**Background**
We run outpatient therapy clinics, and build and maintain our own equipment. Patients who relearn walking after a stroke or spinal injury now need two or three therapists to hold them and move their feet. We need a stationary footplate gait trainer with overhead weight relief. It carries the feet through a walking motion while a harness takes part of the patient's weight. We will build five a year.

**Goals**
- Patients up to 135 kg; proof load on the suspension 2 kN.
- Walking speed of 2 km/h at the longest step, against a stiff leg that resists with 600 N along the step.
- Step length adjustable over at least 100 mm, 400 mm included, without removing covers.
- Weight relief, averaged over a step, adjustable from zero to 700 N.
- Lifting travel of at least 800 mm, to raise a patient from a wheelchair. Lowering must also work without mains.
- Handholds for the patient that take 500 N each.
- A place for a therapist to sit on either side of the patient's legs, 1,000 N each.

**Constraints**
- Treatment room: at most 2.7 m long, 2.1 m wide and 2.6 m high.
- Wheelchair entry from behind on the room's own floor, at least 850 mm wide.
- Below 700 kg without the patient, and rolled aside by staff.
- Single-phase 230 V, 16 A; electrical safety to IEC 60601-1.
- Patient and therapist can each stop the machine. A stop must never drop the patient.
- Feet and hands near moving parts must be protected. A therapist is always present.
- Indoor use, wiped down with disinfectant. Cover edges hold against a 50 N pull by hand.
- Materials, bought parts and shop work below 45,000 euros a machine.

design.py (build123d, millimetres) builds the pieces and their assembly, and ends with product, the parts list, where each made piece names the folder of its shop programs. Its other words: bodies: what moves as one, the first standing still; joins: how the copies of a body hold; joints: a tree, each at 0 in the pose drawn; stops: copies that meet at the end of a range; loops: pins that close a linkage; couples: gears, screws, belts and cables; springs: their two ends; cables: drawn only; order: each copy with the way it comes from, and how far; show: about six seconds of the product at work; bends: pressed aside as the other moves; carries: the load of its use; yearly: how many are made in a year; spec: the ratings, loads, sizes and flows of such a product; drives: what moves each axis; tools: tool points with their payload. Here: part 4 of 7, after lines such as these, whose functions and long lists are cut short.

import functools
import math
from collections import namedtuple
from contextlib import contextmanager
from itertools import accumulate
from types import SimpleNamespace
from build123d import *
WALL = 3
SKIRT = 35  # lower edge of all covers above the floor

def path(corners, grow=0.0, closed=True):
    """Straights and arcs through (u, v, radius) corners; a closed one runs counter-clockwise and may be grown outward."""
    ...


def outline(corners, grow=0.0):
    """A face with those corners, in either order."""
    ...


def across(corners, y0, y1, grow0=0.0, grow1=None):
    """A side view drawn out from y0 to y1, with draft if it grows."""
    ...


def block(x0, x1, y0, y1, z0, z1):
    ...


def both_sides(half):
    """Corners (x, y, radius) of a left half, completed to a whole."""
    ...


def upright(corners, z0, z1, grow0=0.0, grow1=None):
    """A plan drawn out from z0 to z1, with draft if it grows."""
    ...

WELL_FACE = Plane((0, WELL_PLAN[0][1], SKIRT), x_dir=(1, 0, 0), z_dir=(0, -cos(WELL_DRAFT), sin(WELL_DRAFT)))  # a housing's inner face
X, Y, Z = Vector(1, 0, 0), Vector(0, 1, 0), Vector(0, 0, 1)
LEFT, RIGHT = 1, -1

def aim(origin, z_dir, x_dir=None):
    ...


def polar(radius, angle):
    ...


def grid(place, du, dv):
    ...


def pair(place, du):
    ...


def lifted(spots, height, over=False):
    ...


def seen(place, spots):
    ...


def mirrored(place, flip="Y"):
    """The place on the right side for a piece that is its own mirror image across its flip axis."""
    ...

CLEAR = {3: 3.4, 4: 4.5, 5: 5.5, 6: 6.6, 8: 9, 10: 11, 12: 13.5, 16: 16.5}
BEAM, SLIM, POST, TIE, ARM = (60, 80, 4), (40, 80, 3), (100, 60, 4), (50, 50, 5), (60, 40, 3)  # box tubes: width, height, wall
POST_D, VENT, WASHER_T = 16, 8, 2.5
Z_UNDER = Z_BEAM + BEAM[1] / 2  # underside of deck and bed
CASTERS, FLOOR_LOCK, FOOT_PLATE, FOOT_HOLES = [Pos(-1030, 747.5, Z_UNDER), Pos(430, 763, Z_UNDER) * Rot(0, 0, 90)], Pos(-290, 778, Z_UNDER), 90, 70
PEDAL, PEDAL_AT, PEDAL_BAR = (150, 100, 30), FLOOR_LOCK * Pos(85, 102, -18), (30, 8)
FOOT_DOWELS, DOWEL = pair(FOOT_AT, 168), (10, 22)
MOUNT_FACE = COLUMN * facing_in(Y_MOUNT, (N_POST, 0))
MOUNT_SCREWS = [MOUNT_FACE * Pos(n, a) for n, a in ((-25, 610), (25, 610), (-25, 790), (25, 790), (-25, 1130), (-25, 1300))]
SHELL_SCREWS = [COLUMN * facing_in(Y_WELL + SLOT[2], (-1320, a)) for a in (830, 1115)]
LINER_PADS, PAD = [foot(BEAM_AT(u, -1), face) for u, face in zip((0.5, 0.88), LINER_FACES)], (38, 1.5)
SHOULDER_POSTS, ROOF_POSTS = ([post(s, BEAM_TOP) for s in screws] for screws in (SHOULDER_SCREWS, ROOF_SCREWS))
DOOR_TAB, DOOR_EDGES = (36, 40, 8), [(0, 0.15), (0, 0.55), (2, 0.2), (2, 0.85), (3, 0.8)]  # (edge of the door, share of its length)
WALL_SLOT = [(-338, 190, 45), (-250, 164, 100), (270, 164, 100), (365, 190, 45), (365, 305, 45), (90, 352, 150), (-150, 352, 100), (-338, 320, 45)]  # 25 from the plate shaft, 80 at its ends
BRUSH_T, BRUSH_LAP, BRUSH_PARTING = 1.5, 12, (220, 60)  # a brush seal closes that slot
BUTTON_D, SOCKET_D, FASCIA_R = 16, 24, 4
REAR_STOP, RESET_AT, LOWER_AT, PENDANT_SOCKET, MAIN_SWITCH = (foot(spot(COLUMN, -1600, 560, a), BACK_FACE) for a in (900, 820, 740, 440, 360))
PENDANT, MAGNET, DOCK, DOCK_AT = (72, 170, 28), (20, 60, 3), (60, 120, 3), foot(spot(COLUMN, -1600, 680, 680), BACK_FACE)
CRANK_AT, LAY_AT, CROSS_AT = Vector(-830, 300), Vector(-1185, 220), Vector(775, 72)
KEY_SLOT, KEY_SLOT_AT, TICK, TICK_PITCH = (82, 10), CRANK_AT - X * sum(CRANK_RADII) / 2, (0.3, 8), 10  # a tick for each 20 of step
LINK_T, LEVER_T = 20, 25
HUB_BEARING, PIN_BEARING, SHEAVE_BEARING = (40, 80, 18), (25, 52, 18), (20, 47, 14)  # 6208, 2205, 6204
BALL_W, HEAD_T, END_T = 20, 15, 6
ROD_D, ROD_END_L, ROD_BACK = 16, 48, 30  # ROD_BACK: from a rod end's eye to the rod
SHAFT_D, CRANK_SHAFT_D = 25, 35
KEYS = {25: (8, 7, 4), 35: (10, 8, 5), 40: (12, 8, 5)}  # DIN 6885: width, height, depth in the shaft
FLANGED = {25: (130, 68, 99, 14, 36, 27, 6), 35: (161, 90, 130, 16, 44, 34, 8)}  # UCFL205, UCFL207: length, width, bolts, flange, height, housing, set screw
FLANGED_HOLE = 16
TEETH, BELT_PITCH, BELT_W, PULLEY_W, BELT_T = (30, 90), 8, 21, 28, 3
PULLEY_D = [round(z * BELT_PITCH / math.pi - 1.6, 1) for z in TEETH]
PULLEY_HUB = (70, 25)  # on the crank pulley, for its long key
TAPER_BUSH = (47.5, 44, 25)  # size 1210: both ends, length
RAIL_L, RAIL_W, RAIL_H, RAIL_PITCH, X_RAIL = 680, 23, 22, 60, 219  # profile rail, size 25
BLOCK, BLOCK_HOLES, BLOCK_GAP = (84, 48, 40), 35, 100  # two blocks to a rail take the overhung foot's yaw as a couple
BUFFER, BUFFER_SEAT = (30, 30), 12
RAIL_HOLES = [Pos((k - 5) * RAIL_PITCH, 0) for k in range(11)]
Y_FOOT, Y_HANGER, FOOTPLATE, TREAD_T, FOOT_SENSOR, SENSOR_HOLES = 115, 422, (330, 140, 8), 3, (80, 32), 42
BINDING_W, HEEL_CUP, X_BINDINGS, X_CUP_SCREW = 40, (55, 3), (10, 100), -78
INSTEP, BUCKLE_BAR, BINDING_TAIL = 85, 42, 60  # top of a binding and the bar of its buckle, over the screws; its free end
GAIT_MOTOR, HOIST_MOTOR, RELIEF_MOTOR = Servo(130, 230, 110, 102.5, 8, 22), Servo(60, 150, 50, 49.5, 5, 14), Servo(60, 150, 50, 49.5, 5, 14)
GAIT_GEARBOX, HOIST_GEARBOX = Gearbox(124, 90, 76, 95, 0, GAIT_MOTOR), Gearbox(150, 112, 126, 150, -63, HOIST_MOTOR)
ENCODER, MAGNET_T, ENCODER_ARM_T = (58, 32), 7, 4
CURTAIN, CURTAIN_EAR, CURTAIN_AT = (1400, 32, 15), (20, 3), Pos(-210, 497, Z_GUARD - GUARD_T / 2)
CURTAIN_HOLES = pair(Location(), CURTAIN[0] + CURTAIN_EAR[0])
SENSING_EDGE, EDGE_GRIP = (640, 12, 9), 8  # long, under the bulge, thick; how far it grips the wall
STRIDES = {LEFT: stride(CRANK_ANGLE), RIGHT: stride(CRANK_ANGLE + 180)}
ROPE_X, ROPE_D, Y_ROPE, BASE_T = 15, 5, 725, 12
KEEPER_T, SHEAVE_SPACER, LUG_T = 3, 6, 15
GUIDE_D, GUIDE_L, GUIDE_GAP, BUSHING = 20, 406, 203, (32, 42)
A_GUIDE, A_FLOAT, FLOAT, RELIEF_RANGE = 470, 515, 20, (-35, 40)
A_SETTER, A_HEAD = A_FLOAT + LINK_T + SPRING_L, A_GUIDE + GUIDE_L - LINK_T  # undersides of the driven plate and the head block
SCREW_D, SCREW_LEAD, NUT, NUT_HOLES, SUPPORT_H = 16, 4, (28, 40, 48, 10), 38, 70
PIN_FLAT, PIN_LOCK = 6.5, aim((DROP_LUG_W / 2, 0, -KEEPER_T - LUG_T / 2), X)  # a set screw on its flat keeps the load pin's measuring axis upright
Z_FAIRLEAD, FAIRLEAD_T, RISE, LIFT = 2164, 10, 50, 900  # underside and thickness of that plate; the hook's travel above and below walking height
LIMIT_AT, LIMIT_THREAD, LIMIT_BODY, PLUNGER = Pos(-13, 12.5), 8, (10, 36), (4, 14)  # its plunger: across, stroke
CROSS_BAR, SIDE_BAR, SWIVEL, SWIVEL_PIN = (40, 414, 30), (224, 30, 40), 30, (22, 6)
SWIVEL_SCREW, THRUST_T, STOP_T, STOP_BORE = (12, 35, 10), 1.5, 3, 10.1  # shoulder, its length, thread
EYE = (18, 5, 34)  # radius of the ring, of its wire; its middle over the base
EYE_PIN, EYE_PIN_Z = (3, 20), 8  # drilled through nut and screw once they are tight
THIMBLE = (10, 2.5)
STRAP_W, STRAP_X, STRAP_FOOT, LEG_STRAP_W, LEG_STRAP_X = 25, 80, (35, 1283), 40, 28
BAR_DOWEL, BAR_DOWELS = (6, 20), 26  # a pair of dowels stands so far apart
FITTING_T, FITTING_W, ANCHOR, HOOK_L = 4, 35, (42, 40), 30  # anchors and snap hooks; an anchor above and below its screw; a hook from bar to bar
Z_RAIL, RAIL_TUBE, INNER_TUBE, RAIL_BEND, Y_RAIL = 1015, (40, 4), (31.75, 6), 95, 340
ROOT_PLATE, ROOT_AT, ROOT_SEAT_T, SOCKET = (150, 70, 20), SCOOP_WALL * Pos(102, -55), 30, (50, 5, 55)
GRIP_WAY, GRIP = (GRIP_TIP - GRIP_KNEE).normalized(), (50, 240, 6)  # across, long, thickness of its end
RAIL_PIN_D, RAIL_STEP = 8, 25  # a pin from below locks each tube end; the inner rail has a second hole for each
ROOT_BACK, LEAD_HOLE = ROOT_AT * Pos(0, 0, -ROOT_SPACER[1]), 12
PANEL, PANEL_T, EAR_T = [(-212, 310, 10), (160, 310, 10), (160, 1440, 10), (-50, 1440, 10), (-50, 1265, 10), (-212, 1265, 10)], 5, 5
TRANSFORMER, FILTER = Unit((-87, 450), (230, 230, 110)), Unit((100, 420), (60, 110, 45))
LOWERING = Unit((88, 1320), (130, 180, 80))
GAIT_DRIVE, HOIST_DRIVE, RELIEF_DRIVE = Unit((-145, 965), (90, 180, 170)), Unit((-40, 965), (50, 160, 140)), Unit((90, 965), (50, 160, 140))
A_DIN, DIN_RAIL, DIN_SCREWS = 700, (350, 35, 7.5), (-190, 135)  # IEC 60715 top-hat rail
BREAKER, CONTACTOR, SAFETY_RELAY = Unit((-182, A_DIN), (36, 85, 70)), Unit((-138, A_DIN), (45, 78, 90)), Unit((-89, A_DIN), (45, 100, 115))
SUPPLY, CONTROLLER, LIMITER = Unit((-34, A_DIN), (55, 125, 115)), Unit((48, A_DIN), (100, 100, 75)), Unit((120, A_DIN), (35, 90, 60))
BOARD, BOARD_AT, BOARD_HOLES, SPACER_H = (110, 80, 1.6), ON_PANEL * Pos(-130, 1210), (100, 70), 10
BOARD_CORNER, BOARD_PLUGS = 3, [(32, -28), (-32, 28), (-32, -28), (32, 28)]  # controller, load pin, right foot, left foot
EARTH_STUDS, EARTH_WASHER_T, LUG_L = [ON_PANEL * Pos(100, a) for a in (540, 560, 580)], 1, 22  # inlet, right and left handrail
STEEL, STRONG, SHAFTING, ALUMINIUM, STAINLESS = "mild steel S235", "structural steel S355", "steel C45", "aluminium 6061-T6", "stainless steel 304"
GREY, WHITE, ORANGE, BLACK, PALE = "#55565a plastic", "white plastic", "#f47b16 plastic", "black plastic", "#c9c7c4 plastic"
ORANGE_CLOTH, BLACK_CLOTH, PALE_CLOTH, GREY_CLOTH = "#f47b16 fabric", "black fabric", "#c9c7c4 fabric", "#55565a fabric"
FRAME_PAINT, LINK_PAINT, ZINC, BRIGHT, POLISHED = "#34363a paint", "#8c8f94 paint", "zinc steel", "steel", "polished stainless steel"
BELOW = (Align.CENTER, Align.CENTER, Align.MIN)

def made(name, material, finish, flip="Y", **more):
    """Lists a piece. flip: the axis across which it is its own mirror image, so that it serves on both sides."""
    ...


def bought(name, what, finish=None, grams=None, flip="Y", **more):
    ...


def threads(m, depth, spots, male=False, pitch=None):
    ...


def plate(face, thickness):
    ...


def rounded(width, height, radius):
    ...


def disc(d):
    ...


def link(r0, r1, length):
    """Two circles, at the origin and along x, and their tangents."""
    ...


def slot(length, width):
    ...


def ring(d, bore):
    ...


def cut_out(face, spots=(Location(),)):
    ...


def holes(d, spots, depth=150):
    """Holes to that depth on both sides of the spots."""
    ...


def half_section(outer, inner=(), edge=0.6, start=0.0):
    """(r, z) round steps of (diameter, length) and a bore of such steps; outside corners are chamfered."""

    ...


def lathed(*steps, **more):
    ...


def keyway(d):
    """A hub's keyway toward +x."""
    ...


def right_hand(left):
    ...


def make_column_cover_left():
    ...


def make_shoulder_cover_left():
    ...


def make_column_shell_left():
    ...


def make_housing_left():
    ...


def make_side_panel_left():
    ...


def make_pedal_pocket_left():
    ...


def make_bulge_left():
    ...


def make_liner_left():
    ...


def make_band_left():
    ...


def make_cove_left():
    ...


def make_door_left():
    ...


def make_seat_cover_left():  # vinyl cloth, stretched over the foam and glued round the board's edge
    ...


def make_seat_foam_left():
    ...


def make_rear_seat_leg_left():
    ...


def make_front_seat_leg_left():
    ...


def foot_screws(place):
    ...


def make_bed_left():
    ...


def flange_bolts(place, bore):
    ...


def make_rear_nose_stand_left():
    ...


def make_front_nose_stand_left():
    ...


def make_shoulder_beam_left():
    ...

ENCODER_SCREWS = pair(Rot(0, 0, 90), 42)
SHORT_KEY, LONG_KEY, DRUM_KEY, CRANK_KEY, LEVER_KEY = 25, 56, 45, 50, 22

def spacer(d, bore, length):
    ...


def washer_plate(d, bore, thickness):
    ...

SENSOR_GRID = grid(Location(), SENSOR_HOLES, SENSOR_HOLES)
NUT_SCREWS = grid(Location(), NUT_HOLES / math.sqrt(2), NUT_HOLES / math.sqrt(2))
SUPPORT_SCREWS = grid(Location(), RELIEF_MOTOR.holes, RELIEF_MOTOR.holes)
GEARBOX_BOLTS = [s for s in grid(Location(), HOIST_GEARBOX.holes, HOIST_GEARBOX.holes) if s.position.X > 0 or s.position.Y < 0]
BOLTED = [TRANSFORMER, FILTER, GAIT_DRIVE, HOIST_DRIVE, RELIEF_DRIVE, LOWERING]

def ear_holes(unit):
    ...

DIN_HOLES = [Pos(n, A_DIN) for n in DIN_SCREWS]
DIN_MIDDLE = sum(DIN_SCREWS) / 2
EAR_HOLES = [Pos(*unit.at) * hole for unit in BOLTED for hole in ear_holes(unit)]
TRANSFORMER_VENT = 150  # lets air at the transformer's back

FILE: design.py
# Windows lighten the panel; it stays whole behind the drives and the sensor board
PANEL_WINDOWS = [(-195, -45, 720, 855), (50, 145, 720, 860), (-10, 60, 880, 1050), (-195, -45, 1080, 1160), (-5, 140, 1070, 1205), (-5, 140, 1240, 1400)]  # from and to, across and along it


@made("Panel", STEEL, ZINC, "Z")
def make_panel():
    with BuildPart() as part:
        plate(outline(PANEL), PANEL_T)
        holes(CLEAR[10], seen(MOUNT_FACE, MOUNT_SCREWS))
        holes(POST_D + 6, seen(MOUNT_FACE, SHELL_SCREWS), 400)
        holes(TRANSFORMER_VENT, [Pos(TRANSFORMER.at)])
        for n0, n1, a0, a1 in PANEL_WINDOWS:
            cut_out(rounded(n1 - n0, a1 - a0, 10), [Pos((n0 + n1) / 2, (a0 + a1) / 2)])
        holes(5, EAR_HOLES + DIN_HOLES + seen(MOUNT_FACE, EARTH_STUDS))
        holes(3, seen(MOUNT_FACE, grid(BOARD_AT, *BOARD_HOLES)))
    return part.part


@made("Sensor board", "FR4", "green")
def make_sensor_board():  # amplifies the load pin and both footplate sensors for the controller
    with BuildPart() as part:
        extrude(rounded(*BOARD[:2], BOARD_CORNER), BOARD[2])
        holes(3.2, grid(Location(), *BOARD_HOLES))
    return part.part


# ---------------------------------------------------------------- right-hand pieces
@made("Column cover right", "ABS", GREY)
def make_column_cover_right():
    return right_hand(make_column_cover_left())


@made("Shoulder cover right", "ABS", GREY)
def make_shoulder_cover_right():
    return right_hand(make_shoulder_cover_left())


@made("Column shell right", "ABS", WHITE)
def make_column_shell_right():
    with BuildPart() as part:
        add(make_column_shell_left().mirror(Plane.XZ))
        holes(BUTTON_D + 0.5, [mirrored(s) for s in (RESET_AT, LOWER_AT)], 6)
        holes(SOCKET_D + 0.5, [mirrored(s) for s in (PENDANT_SOCKET, MAIN_SWITCH)], 6)
    return part.part


@made("Housing right", "ABS", WHITE)
def make_housing_right():
    return right_hand(make_housing_left())


@made("Side panel right", "ABS", WHITE)
def make_side_panel_right():
    return right_hand(make_side_panel_left())


@made("Pedal pocket right", "PA12", WHITE)
def make_pedal_pocket_right():
    return right_hand(make_pedal_pocket_left())


@made("Bulge right", "ABS", WHITE)
def make_bulge_right():
    return right_hand(make_bulge_left())


@made("Liner right", "ABS", WHITE)
def make_liner_right():
    return right_hand(make_liner_left())


@made("Band right", "ABS", WHITE)
def make_band_right():
    return right_hand(make_band_left())


@made("Cove right", "ABS", WHITE)
def make_cove_right():
    return right_hand(make_cove_left())


@made("Door right", "ABS", WHITE)
def make_door_right():
    return right_hand(make_door_left())


@made("Seat cover right", "fabric", ORANGE_CLOTH)
def make_seat_cover_right():
    return right_hand(make_seat_cover_left())


@made("Seat foam right", "foam", "#e8dfb0 plastic")
def make_seat_foam_right():
    return right_hand(make_seat_foam_left())


@made("Rear seat leg right", STEEL, FRAME_PAINT)
def make_rear_seat_leg_right():
    return right_hand(make_rear_seat_leg_left())


@made("Front seat leg right", STEEL, FRAME_PAINT)
def make_front_seat_leg_right():
    return right_hand(make_front_seat_leg_left())


@made("Rear nose stand right", STEEL, FRAME_PAINT)
def make_rear_nose_stand_right():
    return right_hand(make_rear_nose_stand_left())


@made("Front nose stand right", STEEL, FRAME_PAINT)
def make_front_nose_stand_right():
    return right_hand(make_front_nose_stand_left())


@made("Bed right", STEEL, FRAME_PAINT)
def make_bed_right():
    return right_hand(make_bed_left())


@made("Shoulder beam right", STEEL, FRAME_PAINT)
def make_shoulder_beam_right():
    return right_hand(make_shoulder_beam_left())


# ---------------------------------------------------------------- standard parts and bought units
HEADS = {3: 5.5, 4: 7, 5: 8.5, 6: 10, 8: 13, 10: 16, 12: 18, 16: 24}  # ISO 4762; also the nuts' width across flats
BUTTON_HEADS = {4: 7.6, 6: 10.5, 8: 14, 10: 17.5}
NUT_HEIGHTS = {4: 3.2, 6: 5.2, 10: 8.4, 12: 10.8, 16: 14.8}


def hexagon(across_flats):
    return outline([tuple(polar(across_flats / math.sqrt(3), 60 * k))[:2] for k in range(6)])


def screw_of(m, length, head, key, socket):
    """head: corners (r, z) from the shank round to the axis."""
    with BuildPart() as part:
        tip = min(0.6, m / 8)
        revolve(Plane.XZ * outline([(0, -length), (m / 2 - tip, -length), (m / 2, tip - length), *head]), Axis.Z)
        extrude(Pos(0, 0, head[-1][1]) * hexagon(key), socket, dir=-Z, mode=Mode.SUBTRACT)
    return part.part


def make_cap_screw(m, length):
    r = HEADS[m] / 2
    return screw_of(m, length, [(m / 2, 0), (r, 0), (r, 0.9 * m), (r - 0.1 * m, m), (0, m)], 0.8 * m, 0.55 * m)


def make_countersunk_screw(m, length):
    return screw_of(m, length, [(m / 2, -0.62 * m), (1.12 * m, 0), (0, 0)], 0.62 * m, 0.4 * m)


def make_button_screw(m, length):
    r = BUTTON_HEADS[m] / 2
    return screw_of(m, length, [(m / 2, 0), (r, 0), (r, 0.5 * m, 0.4 * m), (0.45 * m, 0.55 * m), (0, 0.55 * m)], 0.62 * m, 0.35 * m)


def make_set_screw(m, length):
    return screw_of(m, length, [(m / 2, 0), (0, 0)], m / 2, 0.6 * m)


def make_nut(m, height=None):
    with BuildPart() as part:
        extrude(hexagon(HEADS[m]), height or NUT_HEIGHTS[m])
        Hole(m / 2)
    return part.part


def make_locking_nut(m):
    with BuildPart() as part:
        extrude(hexagon(HEADS[m]), NUT_HEIGHTS[m])
        extrude(disc(0.9 * HEADS[m]), NUT_HEIGHTS[m] + 0.3 * max(m, 6))
        Hole(m / 2)
    return part.part


def make_tapping_screw(d, length):
    with BuildPart() as part:
        revolve(Plane.XZ * outline([(0, -length), (0.1 * d, -length), (d / 2, 0.8 * d - length), (d / 2, 0), (0.95 * d, 0), (0.95 * d, 0.48 * d), (0.62 * d, 0.83 * d), (0, 0.83 * d)]), Axis.Z)
    return part.part


def make_dowel(d, length):
    with BuildPart() as part:
        lathed([(d, length)], edge=d / 10)
    return part.part


def make_key(d, length):
    with BuildPart() as part:
        extrude(slot(length, KEYS[d][0]), KEYS[d][1])
    return part.part


def make_bearing_ring(size, outer):
    bore, d, width = size
    with BuildPart() as part:
        land, balls = bore + 0.32 * (d - bore), bore + 0.7 * (d - bore)
        if outer:
            lathed([(d, width)], [(land + 0.2, width / 4 - 0.05), (balls + 0.2, width / 2 + 0.1), (land + 0.2, width / 4 - 0.05)], 0.4)
        else:
            lathed([(land, width / 4), (balls, width / 2), (land, width / 4)], [(bore, width)], 0.4)
    return part.part


def make_flange_bearing(bore):
    length, width, bolts, flange, _, housing, _ = FLANGED[bore]
    with BuildPart() as part:
        for turn in (0, 180):
            extrude(Rot(0, 0, turn) * link(width / 2, (length - bolts) / 2, bolts / 2), flange)
        Cylinder(width / 2 - 1, housing, align=BELOW)
        holes(bore + 13, [Location()])
        holes(FLANGED_HOLE, flange_bolts(Location(), bore))
    return part.part


def insert_screw(bore):
    *_, height, housing, m = FLANGED[bore]
    return aim((bore / 2 + m, 0, (height + housing) / 2), X)


PULLEY_SCREW = aim((-CRANK_SHAFT_D / 2 - 20, 0, 0), -X)


def make_bearing_insert(bore):
    height = FLANGED[bore][4] - 1
    with BuildPart() as part:
        lathed([(bore + 12.8, height)], [(bore, height)], start=1)
        holes(FLANGED[bore][6], [insert_screw(bore)], 10)
    return part.part


def taper(grow=0.0):
    large, small, length = TAPER_BUSH
    return Solid.make_cone(small / 2 + grow, large / 2 + grow, length, Plane.XY.offset(PULLEY_W / 2 - length))


def make_pulley(k):
    d = PULLEY_D[k]
    with BuildPart() as part:
        Cylinder(d / 2, PULLEY_W)
        with PolarLocations(d / 2 - 1, TEETH[k]):
            Cylinder(2.2, PULLEY_W, mode=Mode.SUBTRACT)
        if k:
            with PolarLocations(d * 0.29, 6):
                Hole(d * 0.11)
            extrude(disc(PULLEY_HUB[0]), PULLEY_W / 2 + PULLEY_HUB[1])
            Hole(CRANK_SHAFT_D / 2)
            keyway(CRANK_SHAFT_D)
            holes(8, [aim((-d / 2, 0, 0), -X)], d / 2)
        else:
            with Locations(*((0, 0, s * (PULLEY_W / 2 - 1)) for s in (1, -1))):
                Cylinder(d / 2 + 3, 2)
            Hole(TAPER_BUSH[1] / 2)
            add(taper(), mode=Mode.SUBTRACT)
    return part.part


def make_taper_bush():  # its two grub screws draw it into the pulley and shut its slit; only their sockets are drawn
    with BuildPart() as part:
        add(taper())
        Hole(SHAFT_D / 2)
        keyway(SHAFT_D)
        cut_out(rounded(TAPER_BUSH[0], 2, 0), [Pos(-TAPER_BUSH[0] / 2, 0)])
        for s in pair(Pos(0, 0, PULLEY_W / 2) * Rot(0, 0, 90), TAPER_BUSH[0] - 9):
            extrude(s * hexagon(5), 5, dir=-Z, mode=Mode.SUBTRACT)
    return part.part


def make_belt(k, span):
    r0, r1 = PULLEY_D[0] / 2, PULLEY_D[k] / 2
    with BuildPart() as part:
        plate(Face(link(r0 + BELT_T, r1 + BELT_T, span).outer_wire(), [link(r0, r1, span).outer_wire()]), BELT_W)
    return part.part


def rail_section(grow):
    half = [(RAIL_W / 2, 0), (RAIL_W / 2, 6), (8, 9), (8, 13), (RAIL_W / 2, 16), (RAIL_W / 2, RAIL_H - 1), (RAIL_W / 2 - 1, RAIL_H)]
    return Plane.YZ * outline(half + [(-y, z) for y, z in half[::-1]], grow)


@bought("Guide rail", f"profile rail HGR25 x {RAIL_L}", BRIGHT, 1860)
def make_guide_rail():
    with BuildPart() as part:
        extrude(rail_section(0), RAIL_L / 2, both=True)
        with Locations(*lifted(RAIL_HOLES, RAIL_H)):
            CounterBoreHole(3.5, 5.5, 9)
    return part.part


BLOCK_TOP = grid(Pos(0, 0, BLOCK[2]), BLOCK_HOLES, BLOCK_HOLES)


@bought("Guide block", "linear ball guide block HGH25CA with wipers", "#3c7a48 paint", 510, threads=threads(6, 8, BLOCK_TOP))
def make_guide_block():
    with BuildPart() as part:
        with Locations((0, 0, 5.5)):
            Box(*BLOCK[:2], BLOCK[2] - 5.5, align=BELOW)
        extrude(rail_section(0.04), BLOCK[0], both=True, mode=Mode.SUBTRACT)
        holes(6, BLOCK_TOP, 8)
    return part.part


@bought("Buffer", "rubber buffer 30 x 30 with steel seat", "black rubber", 35)
def make_buffer():
    with BuildPart() as part:
        lathed([BUFFER], [(CLEAR[6], BUFFER_SEAT), (12, BUFFER[1] - BUFFER_SEAT)], 1)
    return part.part


# Raised off its floor locks, the machine rolls on two fixed casters behind and two swivelling ones in front.
WHEEL, CASTER_TRAILS = (65, 28), {"Fixed caster": 0, "Caster": 28}
for name, trail in CASTER_TRAILS.items():
    what = f"{'swivel' if trail else 'fixed'} machine caster, {WHEEL[0]} wheel, 120 high, 300 kg"
    bought(name, what, "black paint", 1100 if trail else 800)
    bought(f"{name} wheel", what, BLACK, 120)


def wheel_at(trail):
    return aim((-trail, 0, WHEEL[0] / 2 - Z_UNDER), Y)


def make_caster(trail):
    with BuildPart() as part:
        extrude(rounded(FOOT_PLATE, FOOT_PLATE, 8), 6, dir=-Z)
        holes(CLEAR[8], foot_screws(Location()))
        if trail:
            extrude(disc(70), 24, dir=-Z)
        add(across([(-28, -6), (28, -6), (16 - trail, -100, 8), (-16 - trail, -100, 8)], -20, 20))
        with Locations(wheel_at(trail)):
            Cylinder(WHEEL[0] / 2 + 3, WHEEL[1] + 1, mode=Mode.SUBTRACT)
            Cylinder(6, 40)
    return part.part


def make_caster_wheel():
    with BuildPart() as part:
        lathed([WHEEL], [(12.1, WHEEL[1])], 3, -WHEEL[1] / 2)
    return part.part


for name, grams in (("emitter", 800), ("receiver", 830)):
    bought(f"Curtain {name}", f"flat safety light curtain {name}, type 4, 24 V, {CURTAIN[0]} long, 25 resolution", "black paint", grams, "X")


def make_curtain():
    length, width, height = CURTAIN
    with BuildPart() as part:
        extrude(rounded(length + 2 * CURTAIN_EAR[0], width, 4), CURTAIN_EAR[1], dir=-Z)
        extrude(rounded(length, width, 0), height, dir=-Z)
        extrude(aim((0, -width / 2, -height / 2), Y, X) * slot(length - 16, 7), 1, mode=Mode.SUBTRACT)  # its window
        holes(CLEAR[4], CURTAIN_HOLES)
    return part.part


@bought("Sensing edge", f"clip-on pressure-sensitive safety edge ISO 13856-2, {SENSING_EDGE[0]} long, 8.2 kohm, 24 V", WHITE, 110, "Z", material="rubber")
def make_sensing_edge():
    length, height, thickness = SENSING_EDGE
    with BuildPart() as part:
        extrude(Plane.YZ * outline(both_sides([(-height, thickness / 2, 4), (EDGE_GRIP, thickness / 2, 1)])), length / 2, both=True)
        add(block(-length, length, 0, 2 * EDGE_GRIP, -WALL / 2, WALL / 2), mode=Mode.SUBTRACT)
    return part.part


BRUSH_AT = WELL_FACE.location * Pos(0, -SKIRT, -WALL - BRUSH_T / 2)
for name in ("left", "right"):
    bought(f"Brush {name}", f"self-adhesive brush seal, {name} hand, two rows of nylon bristles face to face", BLACK, 160, material="PA6", flexible=True)


def make_brush(side):  # the bristles part round the plate shaft and the foot sensor's lead
    length, height = BRUSH_PARTING
    with BuildPart() as part:
        plate(outline(WALL_SLOT, BRUSH_LAP), BRUSH_T)
        cut_out(Face(Wire([Edge.make_three_point_arc((-s * length / 2, 0), (0, s * height / 2), (s * length / 2, 0)) for s in (1, -1)])), [Pos(STRIDES[side].hub)])
    return part.part if side == LEFT else right_hand(part.part)


LOCK = "pedal floor lock, 120 high, with over-centre latch"


@bought("Floor lock left", LOCK, "black paint", 1500, threads=threads(8, 8, foot_screws(Location())))
def make_floor_lock_left():
    x, y, z = (FLOOR_LOCK.inverse() * PEDAL_AT).position
    with BuildPart() as part:
        extrude(rounded(FOOT_PLATE, FOOT_PLATE, 8), 8, dir=-Z)
        holes(8, foot_screws(Location()))
        extrude(disc(56), 70, dir=-Z)
        add(upright([(0, -15), (x + PEDAL_BAR[0] / 2, -15, 20), (x + PEDAL_BAR[0] / 2, y + 28), (x - PEDAL_BAR[0] / 2, y + 28), (x - PEDAL_BAR[0] / 2, 15), (0, 15)], z - PEDAL_BAR[1] / 2, z + PEDAL_BAR[1] / 2))
        holes(30.1, [Pos(0, 0, -70)], 40)
    return part.part


@bought("Floor lock right", LOCK, "black paint", 1500, threads=threads(8, 8, foot_screws(Location())))
def make_floor_lock_right():
    return right_hand(make_floor_lock_left())


@bought("Floor lock foot", LOCK, "black rubber", 700)
def make_floor_lock_foot():
    with BuildPart() as part:
        lathed([(130, 16), (60, 8), (30, 64)], edge=3, start=-Z_UNDER)
    return part.part


MOTOR_FLANGE, MOTOR_SHAFT_L, MOTOR_KEY = 10, 32, (5, 2)


def motor_plugs(size):
    """Power and brake; encoder."""
    return [aim((size.side / 2 + 18, 0, size.length * u), X) for u in (0.6, 0.87)]


def rotor(size, grow):
    return Solid.make_cylinder(size.side / 4 + grow, size.length / 2 + 2 * grow, Plane.XY.offset(15 - grow))


def make_motor(size):
    waist = size.holes - HEADS[size.screw] * 0.71 - 2.5
    with BuildPart() as part:
        extrude(rounded(size.side, size.side, 4), MOTOR_FLANGE)
        extrude(disc(size.pilot), 3, dir=-Z)
        half = [(size.side / 2, waist - size.side / 2, 0), (waist - size.side / 2, size.side / 2, 0)]
        extrude(outline(both_sides(half + [(-x, y, r) for x, y, r in half[::-1]])), size.length)
        with Locations(*lifted(motor_plugs(size), -20)):
            Cylinder(size.side / 20 + 6, 20, align=BELOW)
        holes(CLEAR[size.screw], grid(Location(), size.holes, size.holes))
        holes(size.shaft + 0.1, [Location()], 20)
        add(rotor(size, 0.1), mode=Mode.SUBTRACT)
    return part.part


def make_motor_shaft(size):
    with BuildPart() as part:
        lathed([(size.shaft, MOTOR_SHAFT_L + 20)], start=-MOTOR_SHAFT_L)
        add(rotor(size, 0))
        if size is not RELIEF_MOTOR:
            extrude(aim((0, 0, -MOTOR_SHAFT_L / 2 - 2), X, Z) * slot(22, MOTOR_KEY[0]), size.shaft / 2 + MOTOR_KEY[1], dir=X)
    return part.part


def motor_seat(size):
    return aim((size.offset, size.neck, size.width / 2), Y, X)


def gearbox_input(size, grow):
    start = -20 if size.offset else SHAFT_D / 2 + 8
    hub = (size.motor.shaft + 10 + grow, 35 + grow)
    collar = Solid.make_cylinder(13 + grow / 2, 12 + grow, Plane((0, 0, -60 - grow / 2)))
    return collar + Solid.make_cylinder(9 + grow / 2, size.neck - 20 - start + grow, Plane((0, 0, start - size.neck - grow))) + Solid.make_cylinder(hub[0] / 2, hub[1] + 6 * bool(grow), Plane((0, 0, -40 - grow / 2)))


def gearbox_wheel(size, grow):
    hub = Solid.make_cylinder(SHAFT_D / 2 + 7.5 + grow / 2, size.width + 2 * grow, Plane((0, 0, -grow)))
    radius, width, start = (abs(size.offset) - 10, 20, -10) if size.offset else (size.d / 2 - 14, 12, 19)  # worm wheel or bevel wheel
    return hub + Solid.make_cylinder(radius + grow, width + 2 * grow, Plane((0, 0, size.width / 2 + start - grow)))


def make_gearbox(size):
    seat, motor = motor_seat(size), size.motor
    with BuildPart() as part:
        lathed([(size.d, size.width)], edge=3)
        with Locations(seat):
            Box(motor.side, motor.side, 15, align=(Align.CENTER, Align.CENTER, Align.MAX))
            Cylinder(min(size.width, motor.side) / 2 - 1, size.neck + 25 * bool(size.offset), align=(Align.CENTER, Align.CENTER, Align.MAX))
        holes(motor.pilot + 0.05, [seat], 4)
        holes(motor.screw, grid(seat, motor.holes, motor.holes), 13)
        if size.offset:
            extrude(rounded(size.holes + 20, size.holes + 20, 10), 8)
            holes(CLEAR[8], GEARBOX_BOLTS, 9)
        else:
            holes(8, grid(Location(), size.holes, size.holes), 16)
        extrude(disc(116) - [s * disc(18) for s in grid(Location(), size.holes, size.holes)], 3, mode=Mode.SUBTRACT)  # the face is cast hollow
        add([seat * gearbox_input(size, 0.2), gearbox_wheel(size, 0.2)], mode=Mode.SUBTRACT)
    return part.part


def make_gearbox_output(size):
    with BuildPart() as part:
        add(gearbox_wheel(size, 0))
        holes(SHAFT_D, [Location()])
        keyway(SHAFT_D)
    return part.part


def make_gearbox_input(size):
    with BuildPart() as part:
        add(gearbox_input(size, 0))
        holes(size.motor.shaft, [Location()], MOTOR_SHAFT_L + 2)
        reach_out = size.motor.shaft / 2 + MOTOR_KEY[1] + 0.2
        extrude(Pos(reach_out / 2, 0) * rounded(reach_out, MOTOR_KEY[0] + 0.02, 0), MOTOR_SHAFT_L, dir=-Z, mode=Mode.SUBTRACT)
    return part.part


def motor_threads(size):
    return threads(size.motor.screw, 13, grid(motor_seat(size), size.motor.holes, size.motor.holes))


ROD_END, ROD_BALL = "rod end M10 male, 10 bore, wide ball", 19


@bought("Rod end", ROD_END, ZINC, 55, threads=threads(10, ROD_END_L - 20, [aim((ROD_END_L, 0, 0), X)], True))
def make_rod_end():
    with BuildPart() as part:
        Cylinder(14, 10.5)
        with Locations(aim((0, 0, 0), X)):
            Cylinder(5, ROD_END_L, align=BELOW)
        Sphere(ROD_BALL / 2 + 0.08, mode=Mode.SUBTRACT)
    return part.part


@bought("Rod end ball", ROD_END, BRIGHT, 15)
def make_rod_end_ball():
    with BuildPart() as part:
        Sphere(ROD_BALL / 2)
        Cylinder(7, BALL_W)
        Hole(5.03)
    return part.part


SENSOR_FACES = lifted(SENSOR_GRID, FOOT_SENSOR[1]) + lifted(SENSOR_GRID, 0, True)


@bought("Foot sensor", "low-profile load cell 5 kN, 100 N m off axis, 700 ohm bridge, 2 mV/V, moment compensated, matched for parallel use", "stainless steel", 700, threads=threads(6, 12, SENSOR_FACES))
def make_foot_sensor():
    with BuildPart() as part:
        lathed([(FOOT_SENSOR[0], 14), (FOOT_SENSOR[0] - 6, FOOT_SENSOR[1] - 28), (FOOT_SENSOR[0], 14)])
        holes(6, SENSOR_FACES, 12)
        with Locations(aim((-FOOT_SENSOR[0] / 2 + 5, 0, 8), -X)):
            Cylinder(5, 20, align=BELOW)
    return part.part


ENCODER_NAME = "absolute magnetic encoder 24 V, 14 bit, bearingless"


@bought("Crank encoder", ENCODER_NAME, "black paint", 250, threads=threads(4, 10, lifted(ENCODER_SCREWS, 0, True)))
def make_crank_encoder():
    with BuildPart() as part:
        lathed([ENCODER], edge=1.5)
        holes(4, ENCODER_SCREWS, 10)
        with Locations(aim((ENCODER[0] / 2 - 3, 0, 14), X)):
            Cylinder(7, 18, align=BELOW)
    return part.part


@bought("Encoder magnet", "encoder magnet in an M6 screw", BRIGHT, 20, threads=threads(6, 10, [Location()], True))
def make_encoder_magnet():
    with BuildPart() as part:
        extrude(hexagon(17), MAGNET_T)
        extrude(disc(6), 10, dir=-Z)
    return part.part


@bought("Guide rod", f"hardened and ground shaft {GUIDE_D} h6 x {GUIDE_L}", BRIGHT, 1000)
def make_guide_rod():
    with BuildPart() as part:
        lathed([(GUIDE_D, GUIDE_L)], edge=1)
    return part.part


@bought("Linear bushing", "linear ball bushing LM20UU", BRIGHT, 90)
def make_linear_bushing():
    return spacer(BUSHING[0], GUIDE_D + 0.04, BUSHING[1])


BALL_SCREW, A_SCREW, A_COUPLING = f"ball screw {SCREW_D} x {SCREW_LEAD} with flanged nut and end collar", A_SETTER - 55, A_HEAD + LINK_T + 22


@bought("Ball screw", BALL_SCREW, BRIGHT, 360)
def make_ball_screw():
    with BuildPart() as part:
        collar = A_SETTER + LINK_T + NUT[3] - NUT[1] + RELIEF_RANGE[0] - A_SCREW
        lathed([(SCREW_D + 8, collar), (SCREW_D, A_HEAD + LINK_T + 2 - A_SCREW - collar), (12, 34)])
    return part.part


@bought("Ball nut", BALL_SCREW, BRIGHT, 190)
def make_ball_nut():
    with BuildPart() as part:
        lathed([(NUT[0], NUT[1] - NUT[3]), NUT[2:]], [(SCREW_D + 0.1, NUT[1])], start=NUT[3] - NUT[1])
        holes(CLEAR[5], NUT_SCREWS, 11)
    return part.part


SUPPORT, SUPPORT_FACES = "fixed bearing unit MBK12 with motor flange", lifted(SUPPORT_SCREWS, SUPPORT_H) + lifted(SUPPORT_SCREWS, 0, True)


@bought("Screw support", SUPPORT, "black paint", 700, threads=threads(5, 13, SUPPORT_FACES))
def make_screw_support():
    with BuildPart() as part:
        extrude(rounded(RELIEF_MOTOR.side, RELIEF_MOTOR.side, 4), SUPPORT_H)
        holes(24.1, [Location()])
        holes(38, [Pos(0, 0, SUPPORT_H)], SUPPORT_H - 21)
        holes(RELIEF_MOTOR.pilot + 0.05, [Pos(0, 0, SUPPORT_H)], 4)
        cut_out(rounded(30, 34, 6), [aim((0, 0, 40), Y, X)])
        holes(5, SUPPORT_FACES, 13)
    return part.part


@bought("Screw support ring", SUPPORT, BRIGHT, 50)
def make_screw_support_ring():
    return spacer(24, 12, 18)


COUPLING_SCREWS = [aim((0, -d / 2 - 8, z), -Y) for d, z in ((12, 6.5), (RELIEF_MOTOR.shaft, 25.5))]


@bought("Coupling", "disc coupling 12 to 14, for set screws", "aluminium", 50, threads=threads(5, 8, COUPLING_SCREWS))
def make_coupling():
    with BuildPart() as part:
        lathed([(32, 13), (26, 6), (32, 13)], [(12, 15), (RELIEF_MOTOR.shaft, 17)])
        holes(5, COUPLING_SCREWS, 10)
    return part.part


def make_barrel_sensor():
    with BuildPart() as part:
        lathed([(12, 42), (9, 12)])
    return part.part


LIMIT_SWITCH = f"long-stroke plunger limit switch M{LIMIT_THREAD} x 1, 24 V, two positive-opening contacts, trips at 1 of {PLUNGER[1]} mm"
PLUNGER_COLLAR = (6, 2)


@bought("Limit switch", LIMIT_SWITCH, "stainless steel", 25, threads=threads(LIMIT_THREAD, FAIRLEAD_T - 1, [Location()], True, 1))
def make_limit_switch():
    with BuildPart() as part:
        bore = [(PLUNGER[0] + 0.1, FAIRLEAD_T + 1), (PLUNGER_COLLAR[0] + 0.2, PLUNGER[1] + PLUNGER_COLLAR[1])]
        lathed([(LIMIT_THREAD, FAIRLEAD_T - 1), LIMIT_BODY], edge=0.4, start=1 - FAIRLEAD_T)
        revolve(Plane.XZ * outline(half_section(bore, edge=0, start=1 - FAIRLEAD_T)), Axis.Z, mode=Mode.SUBTRACT)
    return part.part


@bought("Limit switch plunger", LIMIT_SWITCH, BRIGHT, 3)
def make_limit_switch_plunger():
    with BuildPart() as part:
        lathed([(PLUNGER[0], PLUNGER[1] + FAIRLEAD_T + 2), PLUNGER_COLLAR], edge=0.4, start=-PLUNGER[1] - FAIRLEAD_T)
    return part.part


BARREL = threads(12, 42, [Pos(0, 0, 42)], True, 1)
AXLE = (SHEAVE_BEARING[0], SHEAVE_SPACER + SHEAVE_BEARING[2], 16, 20)  # shoulder, its length, thread, its length


def make_shoulder_screw(d, length, m, thread):
    with BuildPart() as part:
        lathed([(m, thread), (d - 0.02, length), (1.5 * d, 0.7 * d)], start=-thread)
        extrude(Pos(0, 0, length + 0.7 * d) * hexagon(d / 2), 0.4 * d, dir=-Z, mode=Mode.SUBTRACT)
    return part.part


LOAD_SHANK = (KEEPER_T + LUG_T - 1, 24)  # plain, threaded


def make_swivel_screw():
    with BuildPart() as part:
        add(make_shoulder_screw(*SWIVEL_SCREW, 16))
        holes(EYE_PIN[0], [aim((0, 0, -STOP_T - EYE_PIN_Z), Y)])
    return part.part


@bought("Load pin", "load pin 5 kN, 350 ohm bridge, 2 mV/V, 20 x M16, with a flat square to its measuring axis", "stainless steel", 250, threads=threads(16, LOAD_SHANK[1], [Pos(0, 0, -LOAD_SHANK[0])], True))
def make_load_pin():
    with BuildPart() as part:
        lathed([(15.98, sum(LOAD_SHANK)), (AXLE[0] - 0.02, AXLE[1]), (28, 4)], start=-sum(LOAD_SHANK))
        with Locations((PIN_FLAT, 0, PIN_LOCK.position.Z)):
            Box(5, 16, 9, align=(Align.MIN, Align.CENTER, Align.CENTER), mode=Mode.SUBTRACT)
        extrude(Pos(0, 0, AXLE[1] + 4) * hexagon(27), 14)
        extrude(Pos(0, 0, AXLE[1] + 18) * disc(12), 12)
    return part.part


@bought("Eye nut", "eye nut DIN 582 M10", "#f47b16 paint", 90, threads=threads(10, 14, [Pos(0, 0, 14)]))
def make_eye_nut():
    with BuildPart() as part:
        Cone(12.5, 9, 16, align=BELOW)
        with Locations(aim((0, 0, EYE[2]), X)):
            Torus(*EYE[:2])
        holes(10, [Location()], 14)
        holes(EYE_PIN[0], [aim((0, 0, EYE_PIN_Z), X)])
    return part.part


@bought("Thimble", "rope thimble DIN 6899, 5", "stainless steel", 10)
def make_thimble():
    with BuildPart() as part:
        Torus(*THIMBLE)
    return part.part


@bought("Thrust washer", "bronze thrust washer 12 x 24 x 1.5", "bronze", 4)
def make_thrust_washer():
    return washer_plate(24, SWIVEL_SCREW[0] + 0.3, THRUST_T)


def make_buckle(width):
    with BuildPart() as part:
        plate(rounded(30, width + 14, 5), 5)
        cut_out(rounded(7, width + 2, 2), pair(Location(), 12))
    return part.part


bought("Buckle", f"forged steel adjusting buckle for {LEG_STRAP_W} webbing, 6 kN", "black paint", 40, "Z")
bought("Yoke buckle", "forged steel adjusting buckle for 20 webbing, 4 kN", "black paint", 25, "Z")


def webbing_slot(bar, length, width=STRAP_W):
    """A slot that reaches so far along x from a bar, whose edge is rounded."""
    cut_out(rounded(abs(length), width + 2, 0), [Pos(bar + length / 2, 0)])
    with Locations(aim((bar, 0, 0), Y)):
        Cylinder(FITTING_T / 2 - 0.05, width + 2)


@bought("Strap anchor", f"steel anchor plate for {STRAP_W} webbing, M8, 10 kN", "black paint", 60)
def make_strap_anchor():
    above, below = ANCHOR
    with BuildPart() as part:
        plate(outline(both_sides([(-above, STRAP_W / 2, 4), (below - 22, STRAP_W / 2, 10), (below - 13, FITTING_W / 2, 4), (below + 7, FITTING_W / 2, 3)])), FITTING_T)
        webbing_slot(below, -9)
        holes(CLEAR[8], [Location()])
    return part.part


@bought("Snap hook", f"quick-release safety clip (snap hook) with adjusting bar for {STRAP_W} webbing, 10 kN, opens under load", "stainless steel", 45)
def make_snap_hook():  # drawn with its gate shut
    with BuildPart() as part:
        plate(Pos(-HOOK_L / 2, 0) * rounded(HOOK_L + 14, FITTING_W, 5), FITTING_T)
        webbing_slot(-HOOK_L, 8)
        webbing_slot(0, -16)
        extrude(Pos(11 - HOOK_L, 0) * rounded(5, 16, 2), FITTING_T + 2)  # release tab
    return part.part


BINDING_BUCKLE = f"side-release breakaway clip (buckle) for {BINDING_W} webbing, with screw eye and adjusting bar; opens by a pinch, and by itself at 250 N"
BUCKLE_BODY, BUCKLE_TONGUE = (26, BINDING_W + 10, 8), (16, 30)  # over its screw, wide, thick; the tongue in it


@bought("Binding buckle", BINDING_BUCKLE, BLACK, 12)
def make_binding_buckle():
    top, width, thickness = BUCKLE_BODY
    with BuildPart() as part:
        plate(outline(both_sides([(-9, 12, 5), (6, width / 2, 5), (top, width / 2, 1)])), thickness)
        with Locations((top, 0)):
            Box(2 * BUCKLE_TONGUE[0], BUCKLE_TONGUE[1], FITTING_T, mode=Mode.SUBTRACT)
        holes(CLEAR[4], [Location()])
    return part.part


@bought("Binding buckle tongue", BINDING_BUCKLE, ORANGE, 8)
def make_binding_buckle_tongue():  # drawn without its two sprung prongs
    top, width, _ = BUCKLE_BODY
    half = [(top - BUCKLE_TONGUE[0], BUCKLE_TONGUE[1] / 2, 2), (top, BUCKLE_TONGUE[1] / 2, 0), (top, width / 2, 1), (BUCKLE_BAR + FITTING_T / 2, width / 2, 1)]
    with BuildPart() as part:
        plate(outline(both_sides(half)), FITTING_T)
        webbing_slot(BUCKLE_BAR, -8, BINDING_W)
    return part.part


@bought("Pendant", "hand pendant 24 V with display: hoist up and down held to run, start, stop, speed, relief", GREY, 260, "X")
def make_pendant():
    width, length, height = PENDANT
    with BuildPart() as part:
        extrude(rounded(width, length, 14), height)
        fillet(part.edges().group_by(Axis.Z)[-1], 5)
        extrude(Pos(0, -length / 4, height) * rounded(width - 20, 50, 3), 1, dir=-Z, mode=Mode.SUBTRACT)
        with Locations((0, length / 5, height)), GridLocations(28, 26, 2, 3):
            Cylinder(8, 3)
    return part.part


@bought("Pendant magnet", "self-adhesive neodymium magnet {} x {} x {}".format(*MAGNET), "nickel", 30)
def make_pendant_magnet():
    with BuildPart() as part:
        Box(*MAGNET, align=BELOW)
    return part.part


@bought("Pendant dock", "self-adhesive steel plate {} x {} x {}".format(*DOCK), "black paint", 160, material=STEEL)
def make_pendant_dock():
    with BuildPart() as part:
        extrude(rounded(*DOCK[:2], 10), DOCK[2])
    return part.part


@bought("Harness sensor", "wireless motion sensor with its own cell", BLACK, 30)
def make_harness_sensor():
    with BuildPart() as part:
        extrude(rounded(45, 32, 8), 12)
        fillet(part.edges().group_by(Axis.Z)[-1], 3)
    return part.part


@bought("Grip", f"ribbed rubber handle grip, {RAIL_TUBE[0]} bore", ORANGE, 190, material="rubber")
def make_grip():
    d, length, end = GRIP
    with BuildPart() as part:
        lathed([(d, 9), (d - 2, 3)] * 18 + [(d, length - 216)], edge=0)
        fillet(part.edges().group_by(Axis.Z)[-1], 10)
        holes(RAIL_TUBE[0], [Location()], length - end)
    return part.part


@bought("Clamp lever", "cam clamping lever M6 x 30", "#f47b16 paint", 35, threads=threads(6, 30, [Location()], True))
def make_clamp_lever():
    with BuildPart() as part:
        extrude(disc(6), 30, dir=-Z)
        extrude(disc(13), 4)
        with Locations(aim((0, 0, 10), Y)):
            Cylinder(8, 15)
        line = Plane.XZ * path([(0, 15), (30, 23, 30), (62, 12)], closed=False)
        sweep(Plane(line @ 0, x_dir=Y, z_dir=line % 0) * rounded(14, 5, 2), line)
    return part.part


def make_stop_button():
    with BuildPart() as part:
        lathed([(BUTTON_D - 2, 16), (BUTTON_D, 14), (24, 5), (14, 9), (30, 10)], edge=0, start=-30)
        fillet(part.edges().group_by(Axis.Z)[-1], 3)
    return part.part


def make_push_button():
    with BuildPart() as part:
        lathed([(BUTTON_D - 2, 16), (BUTTON_D, 14), (24, 5), (17, 3)], edge=0, start=-30)
    return part.part


def make_main_switch():
    with BuildPart() as part:
        lathed([(SOCKET_D - 3, 16), (SOCKET_D, 14), (44, 8)], start=-30)
        extrude(Pos(0, 0, 8) * slot(40, 10), 14)
    return part.part


def make_socket():
    with BuildPart() as part:
        lathed([(SOCKET_D - 3, 16), (SOCKET_D, 14), (SOCKET_D + 7, 3)], start=-30)
        holes(SOCKET_D - 7, [Pos(0, 0, 3)], 15)
    return part.part


def make_panel_nut(d):
    with BuildPart() as part:
        extrude(hexagon(d + 6), 5)
        Hole(d / 2)
    return part.part

@bought("Earth lug", "ring terminal M5 for 2.5 mm2, tinned copper", "tin", 2)
def make_earth_lug():
    with BuildPart() as part:
        extrude(disc(10) + Pos(LUG_L / 2, 0) * rounded(LUG_L, 6, 0), EARTH_WASHER_T)
        extrude(Plane.YZ.offset(LUG_L / 2) * Pos(0, 3) * disc(6), LUG_L / 2)
        holes(5.3, [Location()])
    return part.part


@bought("Bonding stud", "bonding stud M6 on a 38 disc", "stainless steel", 16, threads=threads(6, 10, [Location()], True))
def make_bonding_stud():
    with BuildPart() as part:
        extrude(disc(PAD[0]), PAD[1])
        extrude(disc(6), 10, dir=-Z)
    return part.part


@bought("Door plug", "oblong rubber blanking plug {} x {}".format(*KEY_SLOT), WHITE, 6, material="rubber")
def make_door_plug():
    with BuildPart() as part:
        extrude(slot(KEY_SLOT[0] + 6, KEY_SLOT[1] + 6), 2)
        extrude(slot(*KEY_SLOT), 2 * WALL, dir=-Z)
    return part.part


@bought("Door insert", "INSERT M4x8")
def make_door_insert():
    with BuildPart() as part:
        extrude(ring(5, 4), DOOR_TAB[2], dir=-Z)
    return part.part


@bought("Rail pin", f"detent pin {RAIL_PIN_D} x {RAIL_TUBE[0]} with sprung ball", "stainless steel", 22)
def make_rail_pin():
    with BuildPart() as part:
        lathed([(RAIL_PIN_D, RAIL_TUBE[0] + 5), (14, 4)], start=-RAIL_TUBE[0] / 2 - 5)
    return part.part


@bought("Belt buckle", "quick-release buckle 4 kN, with adjusting webbing tabs", "black paint", 110)
def make_belt_buckle():
    with BuildPart() as part:
        extrude(rounded(60, 50, 8), 6)
        cut_out(rounded(6, 42, 2), pair(Location(), 44))
    return part.part


@bought("Board spacer", "hexagon spacer M3 x 10, male and female", "brass", 2, threads=threads(3, 6, [Pos(0, 0, SPACER_H)]) + threads(3, 5, [Location()], True))
def make_board_spacer():
    with BuildPart() as part:
        extrude(hexagon(5.5), SPACER_H)
        extrude(disc(3), 5, dir=-Z)
        holes(3, [Pos(0, 0, SPACER_H)], 6)
    return part.part


@bought("Mounting rail", f"top-hat rail IEC 60715, 35 x 7.5 x {DIN_RAIL[0]}", ZINC, 120)
def make_mounting_rail():
    half = [(13.5, 0), (13.5, 6.5), (17.5, 6.5), (17.5, 7.5), (12.5, 7.5), (12.5, 1)]
    with BuildPart() as part:
        extrude(Plane.YZ * outline(half + [(-y, z) for y, z in half[::-1]]), DIN_RAIL[0] / 2, both=True)
        holes(CLEAR[5], [Pos(n - DIN_MIDDLE, 0) for n in DIN_SCREWS])
    return part.part


def terminal(unit, end, k=0.0):
    """Mouth of the upper (1) or lower (-1) terminal block of a panel unit; k runs across it."""
    width, height, depth = unit.size
    return aim((k * (width / 2 - 7), end * height / 2, depth - 14), Y * end)


def make_panel_unit(unit):
    width, height, depth = unit.size
    with BuildPart() as part:
        if unit in BOLTED:
            extrude(rounded(width, height + 32, 3), EAR_T)
            holes(CLEAR[5], ear_holes(unit))
        with Locations((0, 0, 3)):
            if unit is TRANSFORMER:
                Cylinder(width / 2, depth - 3, align=BELOW)
            else:
                Box(width, height, depth - 3, align=BELOW)
        with Locations(*((0, end * (height / 2 - 8), depth - 11) for end in (1, -1))):  # terminal blocks
            Box(min(width - 4, 80), 16, 26)
        if unit not in BOLTED:  # the clip's channel
            Box(width, DIN_RAIL[1] + 0.04, 2 * DIN_RAIL[2], mode=Mode.SUBTRACT)
    return part.part


def bought_pair(name, moving, what, finish, grams, tapped_holes=None):
    bought(name, what, finish, grams[0])
    bought(f"{name} {moving}", what, BRIGHT, grams[1], threads=tapped_holes)


def bought_gearbox(name, what, grams, holes):
    bought(name, what, "#2f5fa8 paint", grams[0], "Y" if "worm" in what else "X", threads=holes)
    for part, weight in zip(("output", "input"), grams[1:]):
        bought(f"{name} {part}", what, BRIGHT, weight)


bought_pair("Gait motor", "shaft", "servo motor 230 V 1.5 kW, 4.8 N m at 3000 rpm, with 24 V brake and absolute encoder", "black paint", (6000, 3000))
bought_pair("Hoist motor", "shaft", "servo motor 230 V 400 W, 1.27 N m at 3000 rpm, with 24 V brake and multi-turn encoder", "black paint", (1450, 450))
bought_pair("Relief motor", "shaft", "servo motor 230 V 400 W, 1.27 N m at 3000 rpm, with 24 V brake and multi-turn encoder", "black paint", (1450, 450))
bought_gearbox("Gait gearbox", "bevel planetary gearbox 25:1, hollow shaft 25, with torque limiter", (7400, 1100, 270), motor_threads(GAIT_GEARBOX) + threads(8, 16, lifted(grid(Location(), GAIT_GEARBOX.holes, GAIT_GEARBOX.holes), 0, True)))
bought_gearbox("Hoist gearbox", "planetary and worm gearbox 200:1, size 063, hollow shaft 25, self-locking", (5600, 1700, 400), motor_threads(HOIST_GEARBOX))
bought_pair("Flange bearing", "insert", "flange bearing UCFL205, sealed", "#3c7a48 paint", (490, 160), threads(6, 6, [insert_screw(SHAFT_D)]))
bought_pair("Crank bearing", "insert", "flange bearing UCFL207, sealed", "#3c7a48 paint", (920, 280), threads(8, 8, [insert_screw(CRANK_SHAFT_D)]))
bought_pair("Hub bearing", "inner ring", "ball bearing 6208-2RS", BRIGHT, (210, 160))
bought_pair("Pin bearing", "inner ring", "self-aligning ball bearing 2205-2RS", BRIGHT, (95, 65))
bought_pair("Sheave bearing", "inner ring", "ball bearing 6204-2RS", BRIGHT, (55, 50))
BELTS = {"Long belt": (0, (CROSS_AT - LAY_AT).length), "Crank belt": (1, (CRANK_AT - LAY_AT).length)}
for name, (k, span) in BELTS.items():
    teeth = round(2 * span / BELT_PITCH + (TEETH[0] + TEETH[k]) / 2 + (PULLEY_D[k] - PULLEY_D[0]) ** 2 / (4 * span * BELT_PITCH))
    bought(name, f"endless toothed belt 8M, carbon cord{'' if k else ', made to length'}, {BELT_W} wide, {teeth} teeth", "black rubber", round(0.8 * teeth), material="rubber")
for name, grams in (("Small pulley", 520), ("Taper bush", 230)):
    bought(name, f"toothed pulley 8M, {TEETH[0]} teeth, with clamping taper bush 1210, bored 25 with keyway", "blackened steel", grams)
bought("Crank pulley", f"toothed pulley 8M, {TEETH[1]} teeth, with hub, bored 35 with keyway", "blackened steel", 5100, threads=threads(8, 20, [PULLEY_SCREW]))
KEY_SIZES = {"Pulley key": (SHAFT_D, SHORT_KEY), "Gearbox key": (SHAFT_D, LONG_KEY), "Drum key": (SHAFT_D, DRUM_KEY), "Crank key": (CRANK_SHAFT_D, CRANK_KEY), "Lever key": (HUB_BEARING[0], LEVER_KEY)}
for name, (d, length) in KEY_SIZES.items():
    bought(name, f"parallel key DIN 6885 A {KEYS[d][0]} x {KEYS[d][1]} x {length}", BRIGHT)
bought("Sheave axle", "shoulder screw ISO 7379, 20 x 20, M16", "blackened steel", 150, threads=threads(16, AXLE[3], [Location()], True))
bought("Swivel screw", "shoulder screw ISO 7379, 12 x 35, M10", "#f47b16 paint", 55, threads=threads(10, 16, [Location()], True))
bought("Spring sensor", "ultrasonic distance sensor M12, 24 V", "brass", 30, threads=BARREL)
bought("Slack switch", "inductive proximity switch M12, 24 V, factor 1: 4 mm on steel and aluminium alike", "brass", 30, threads=BARREL)
bought("Patient stop", "stop button M16, two break contacts, 24 V", ORANGE, 25, threads=threads(BUTTON_D, 14, [Location()], True, 1))
bought("Therapist stop", "emergency stop button M16, two break contacts, 24 V", "#c0281e plastic", 25, threads=threads(BUTTON_D, 14, [Location()], True, 1))
bought("Reset button", "push button M16, one make contact, 24 V", "#2f5fa8 plastic", 15, threads=threads(BUTTON_D, 14, [Location()], True, 1))
bought("Lowering button", "push button M16, held to run, two make contacts, 24 V", "#e6c619 plastic", 15, threads=threads(BUTTON_D, 14, [Location()], True, 1))
bought("Main switch", "two-pole rotary switch 250 V 16 A, M24", BLACK, 60, threads=threads(SOCKET_D, 14, [Location()], True, 1.5))
bought("Pendant socket", "keyed 8-pole panel socket 24 V, M24", BLACK, 25, threads=threads(SOCKET_D, 14, [Location()], True, 1.5))
bought("Mains inlet", "locking mains inlet 250 V 16 A, M24", BLACK, 30, threads=threads(SOCKET_D, 14, [Location()], True, 1.5))
bought("Network socket", "RJ45 panel socket, M24", BLACK, 25, threads=threads(SOCKET_D, 14, [Location()], True, 1.5))
bought("Button nut", "panel nut M16 x 1", BLACK, 2, threads=threads(BUTTON_D, 5, [Pos(0, 0, 5)], pitch=1))
bought("Socket nut", "panel nut M24 x 1.5", BLACK, 3, threads=threads(SOCKET_D, 5, [Pos(0, 0, 5)], pitch=1.5))
bought("Weld nut", "weld nut DIN 929 M10", FRAME_PAINT, 10, material=STEEL, threads=threads(10, NUT_HEIGHTS[10], [Pos(0, 0, NUT_HEIGHTS[10])]))
bought("Lock nut", "ISO4035 M10")
bought("Sensor nut", "ISO4035 M12x1")
bought("Bearing washer", "ISO7089 M12")
bought("Binding washer", "large washer ISO 7093 M4", "stainless steel", 0.8)
bought("Crown washer", "large washer ISO 7093 M10", ZINC, 12)
bought("Eye pin", f"ISO2338 {EYE_PIN[0]}x{EYE_PIN[1]}")
bought("Cover screw", "TAPPING 4.8x22")
bought("Lid screw", "TAPPING 2.9x9.5")
bought("Bar dowel", f"ISO2338 {BAR_DOWEL[0]}x{BAR_DOWEL[1]}")
bought("Rope stop", f"screw-on cone stop for {ROPE_D} fibre rope", "stainless steel", 10)
bought("Rope ferrule", f"sleeve on the locked eye splice of a {ROPE_D} HMPE rope, proof-loaded by its maker", "stainless steel", 9)
SLEEVES = {"Grommet": 27, "Lead sleeve": ROOT_SEAT_T + ARM[1] + 2}
for name, length in SLEEVES.items():
    bought(name, f"rubber cable grommet, plain, {LEAD_HOLE} x 6 x {length}", "black rubber", round(length / 10), material="rubber")
bought("Fascia washer", "ISO7089 M6", "blackened steel")
bought("Earth washer", "serrated lock washer DIN 6798 M5", ZINC, 0.4)
bought("Foot dowel", f"ISO2338 {DOWEL[0]}x{DOWEL[1]}")
bought("Swivel pin", f"ISO2338 {SWIVEL_PIN[1]}x24")
UNITS = {
    "Transformer": (TRANSFORMER, "toroidal isolation transformer 230 V to 230 V, 3.2 kVA, with thermal fuse", "#b8bcc0 paint", 23000),
    "Mains filter": (FILTER, "medical mains filter 250 V 16 A", ZINC, 500),
    "Gait drive": (GAIT_DRIVE, "servo drive 230 V 1.5 kW, 25 A peak, safe torque off, brake output", "#2b2d30 plastic", 2000),
    "Hoist drive": (HOIST_DRIVE, "servo drive 230 V 400 W, 9 A peak, safe torque off, brake output", "#2b2d30 plastic", 900),
    "Relief drive": (RELIEF_DRIVE, "servo drive 230 V 400 W, 9 A peak, safe torque off, brake output", "#2b2d30 plastic", 900),
    "Breaker": (BREAKER, "two-pole circuit breaker 230 V 16 A, curve C, rail clip", WHITE, 250),
    "Contactor": (CONTACTOR, "contactor 230 V 18 A, 24 V coil, rail clip", PALE, 400),
    "Safety relay": (SAFETY_RELAY, "configurable two-channel safety relay 24 V: twenty inputs, two for sensing edges, monitored reset, four outputs, one delayed, rail clip", "#e6c619 plastic", 350),
    "Power supply": (SUPPLY, "power supply 230 V to 24 V 5 A, rail clip", "aluminium", 700),
    "Controller": (CONTROLLER, "motion controller and network gateway 24 V 15 W, rail clip", "#2b2d30 plastic", 600),
    "Inrush limiter": (LIMITER, "inrush current limiter for toroids 230 V 16 A, 23 A peak, with bypass relay, rail clip", PALE, 200),
    "Lowering unit": (LOWERING, "battery lowering unit for a braked 400 W servo hoist: 24 V 4 Ah, charger, inverter, brake supply and changeover relay", "#2b2d30 plastic", 3800),
}
for name, (_, what, finish, grams) in UNITS.items():
    bought(name, what, finish, grams)


# ---------------------------------------------------------------- assembly: places, bodies, joins and order
# Every screw in a part that turns, swings or hangs the patient goes in with thread locker; the eye nut takes the permanent kind.
PLACES, BODIES, JOINS, ORDER = {}, {"frame": []}, [], []
NOW = SimpleNamespace(side=LEFT, body="frame", steps=ORDER)
HANDS = {LEFT: "left", RIGHT: "right"}
SCREW_KINDS = {"Screw": "ISO4762", "Countersunk screw": "ISO10642", "Button screw": "ISO7380", "Set screw": "ISO4026"}


def sided(vector):
    return [round(v, 6) + 0.0 for v in (vector.X, vector.Y * NOW.side, vector.Z)]


def hand(name):
    return f"{HANDS[NOW.side]} {name}"
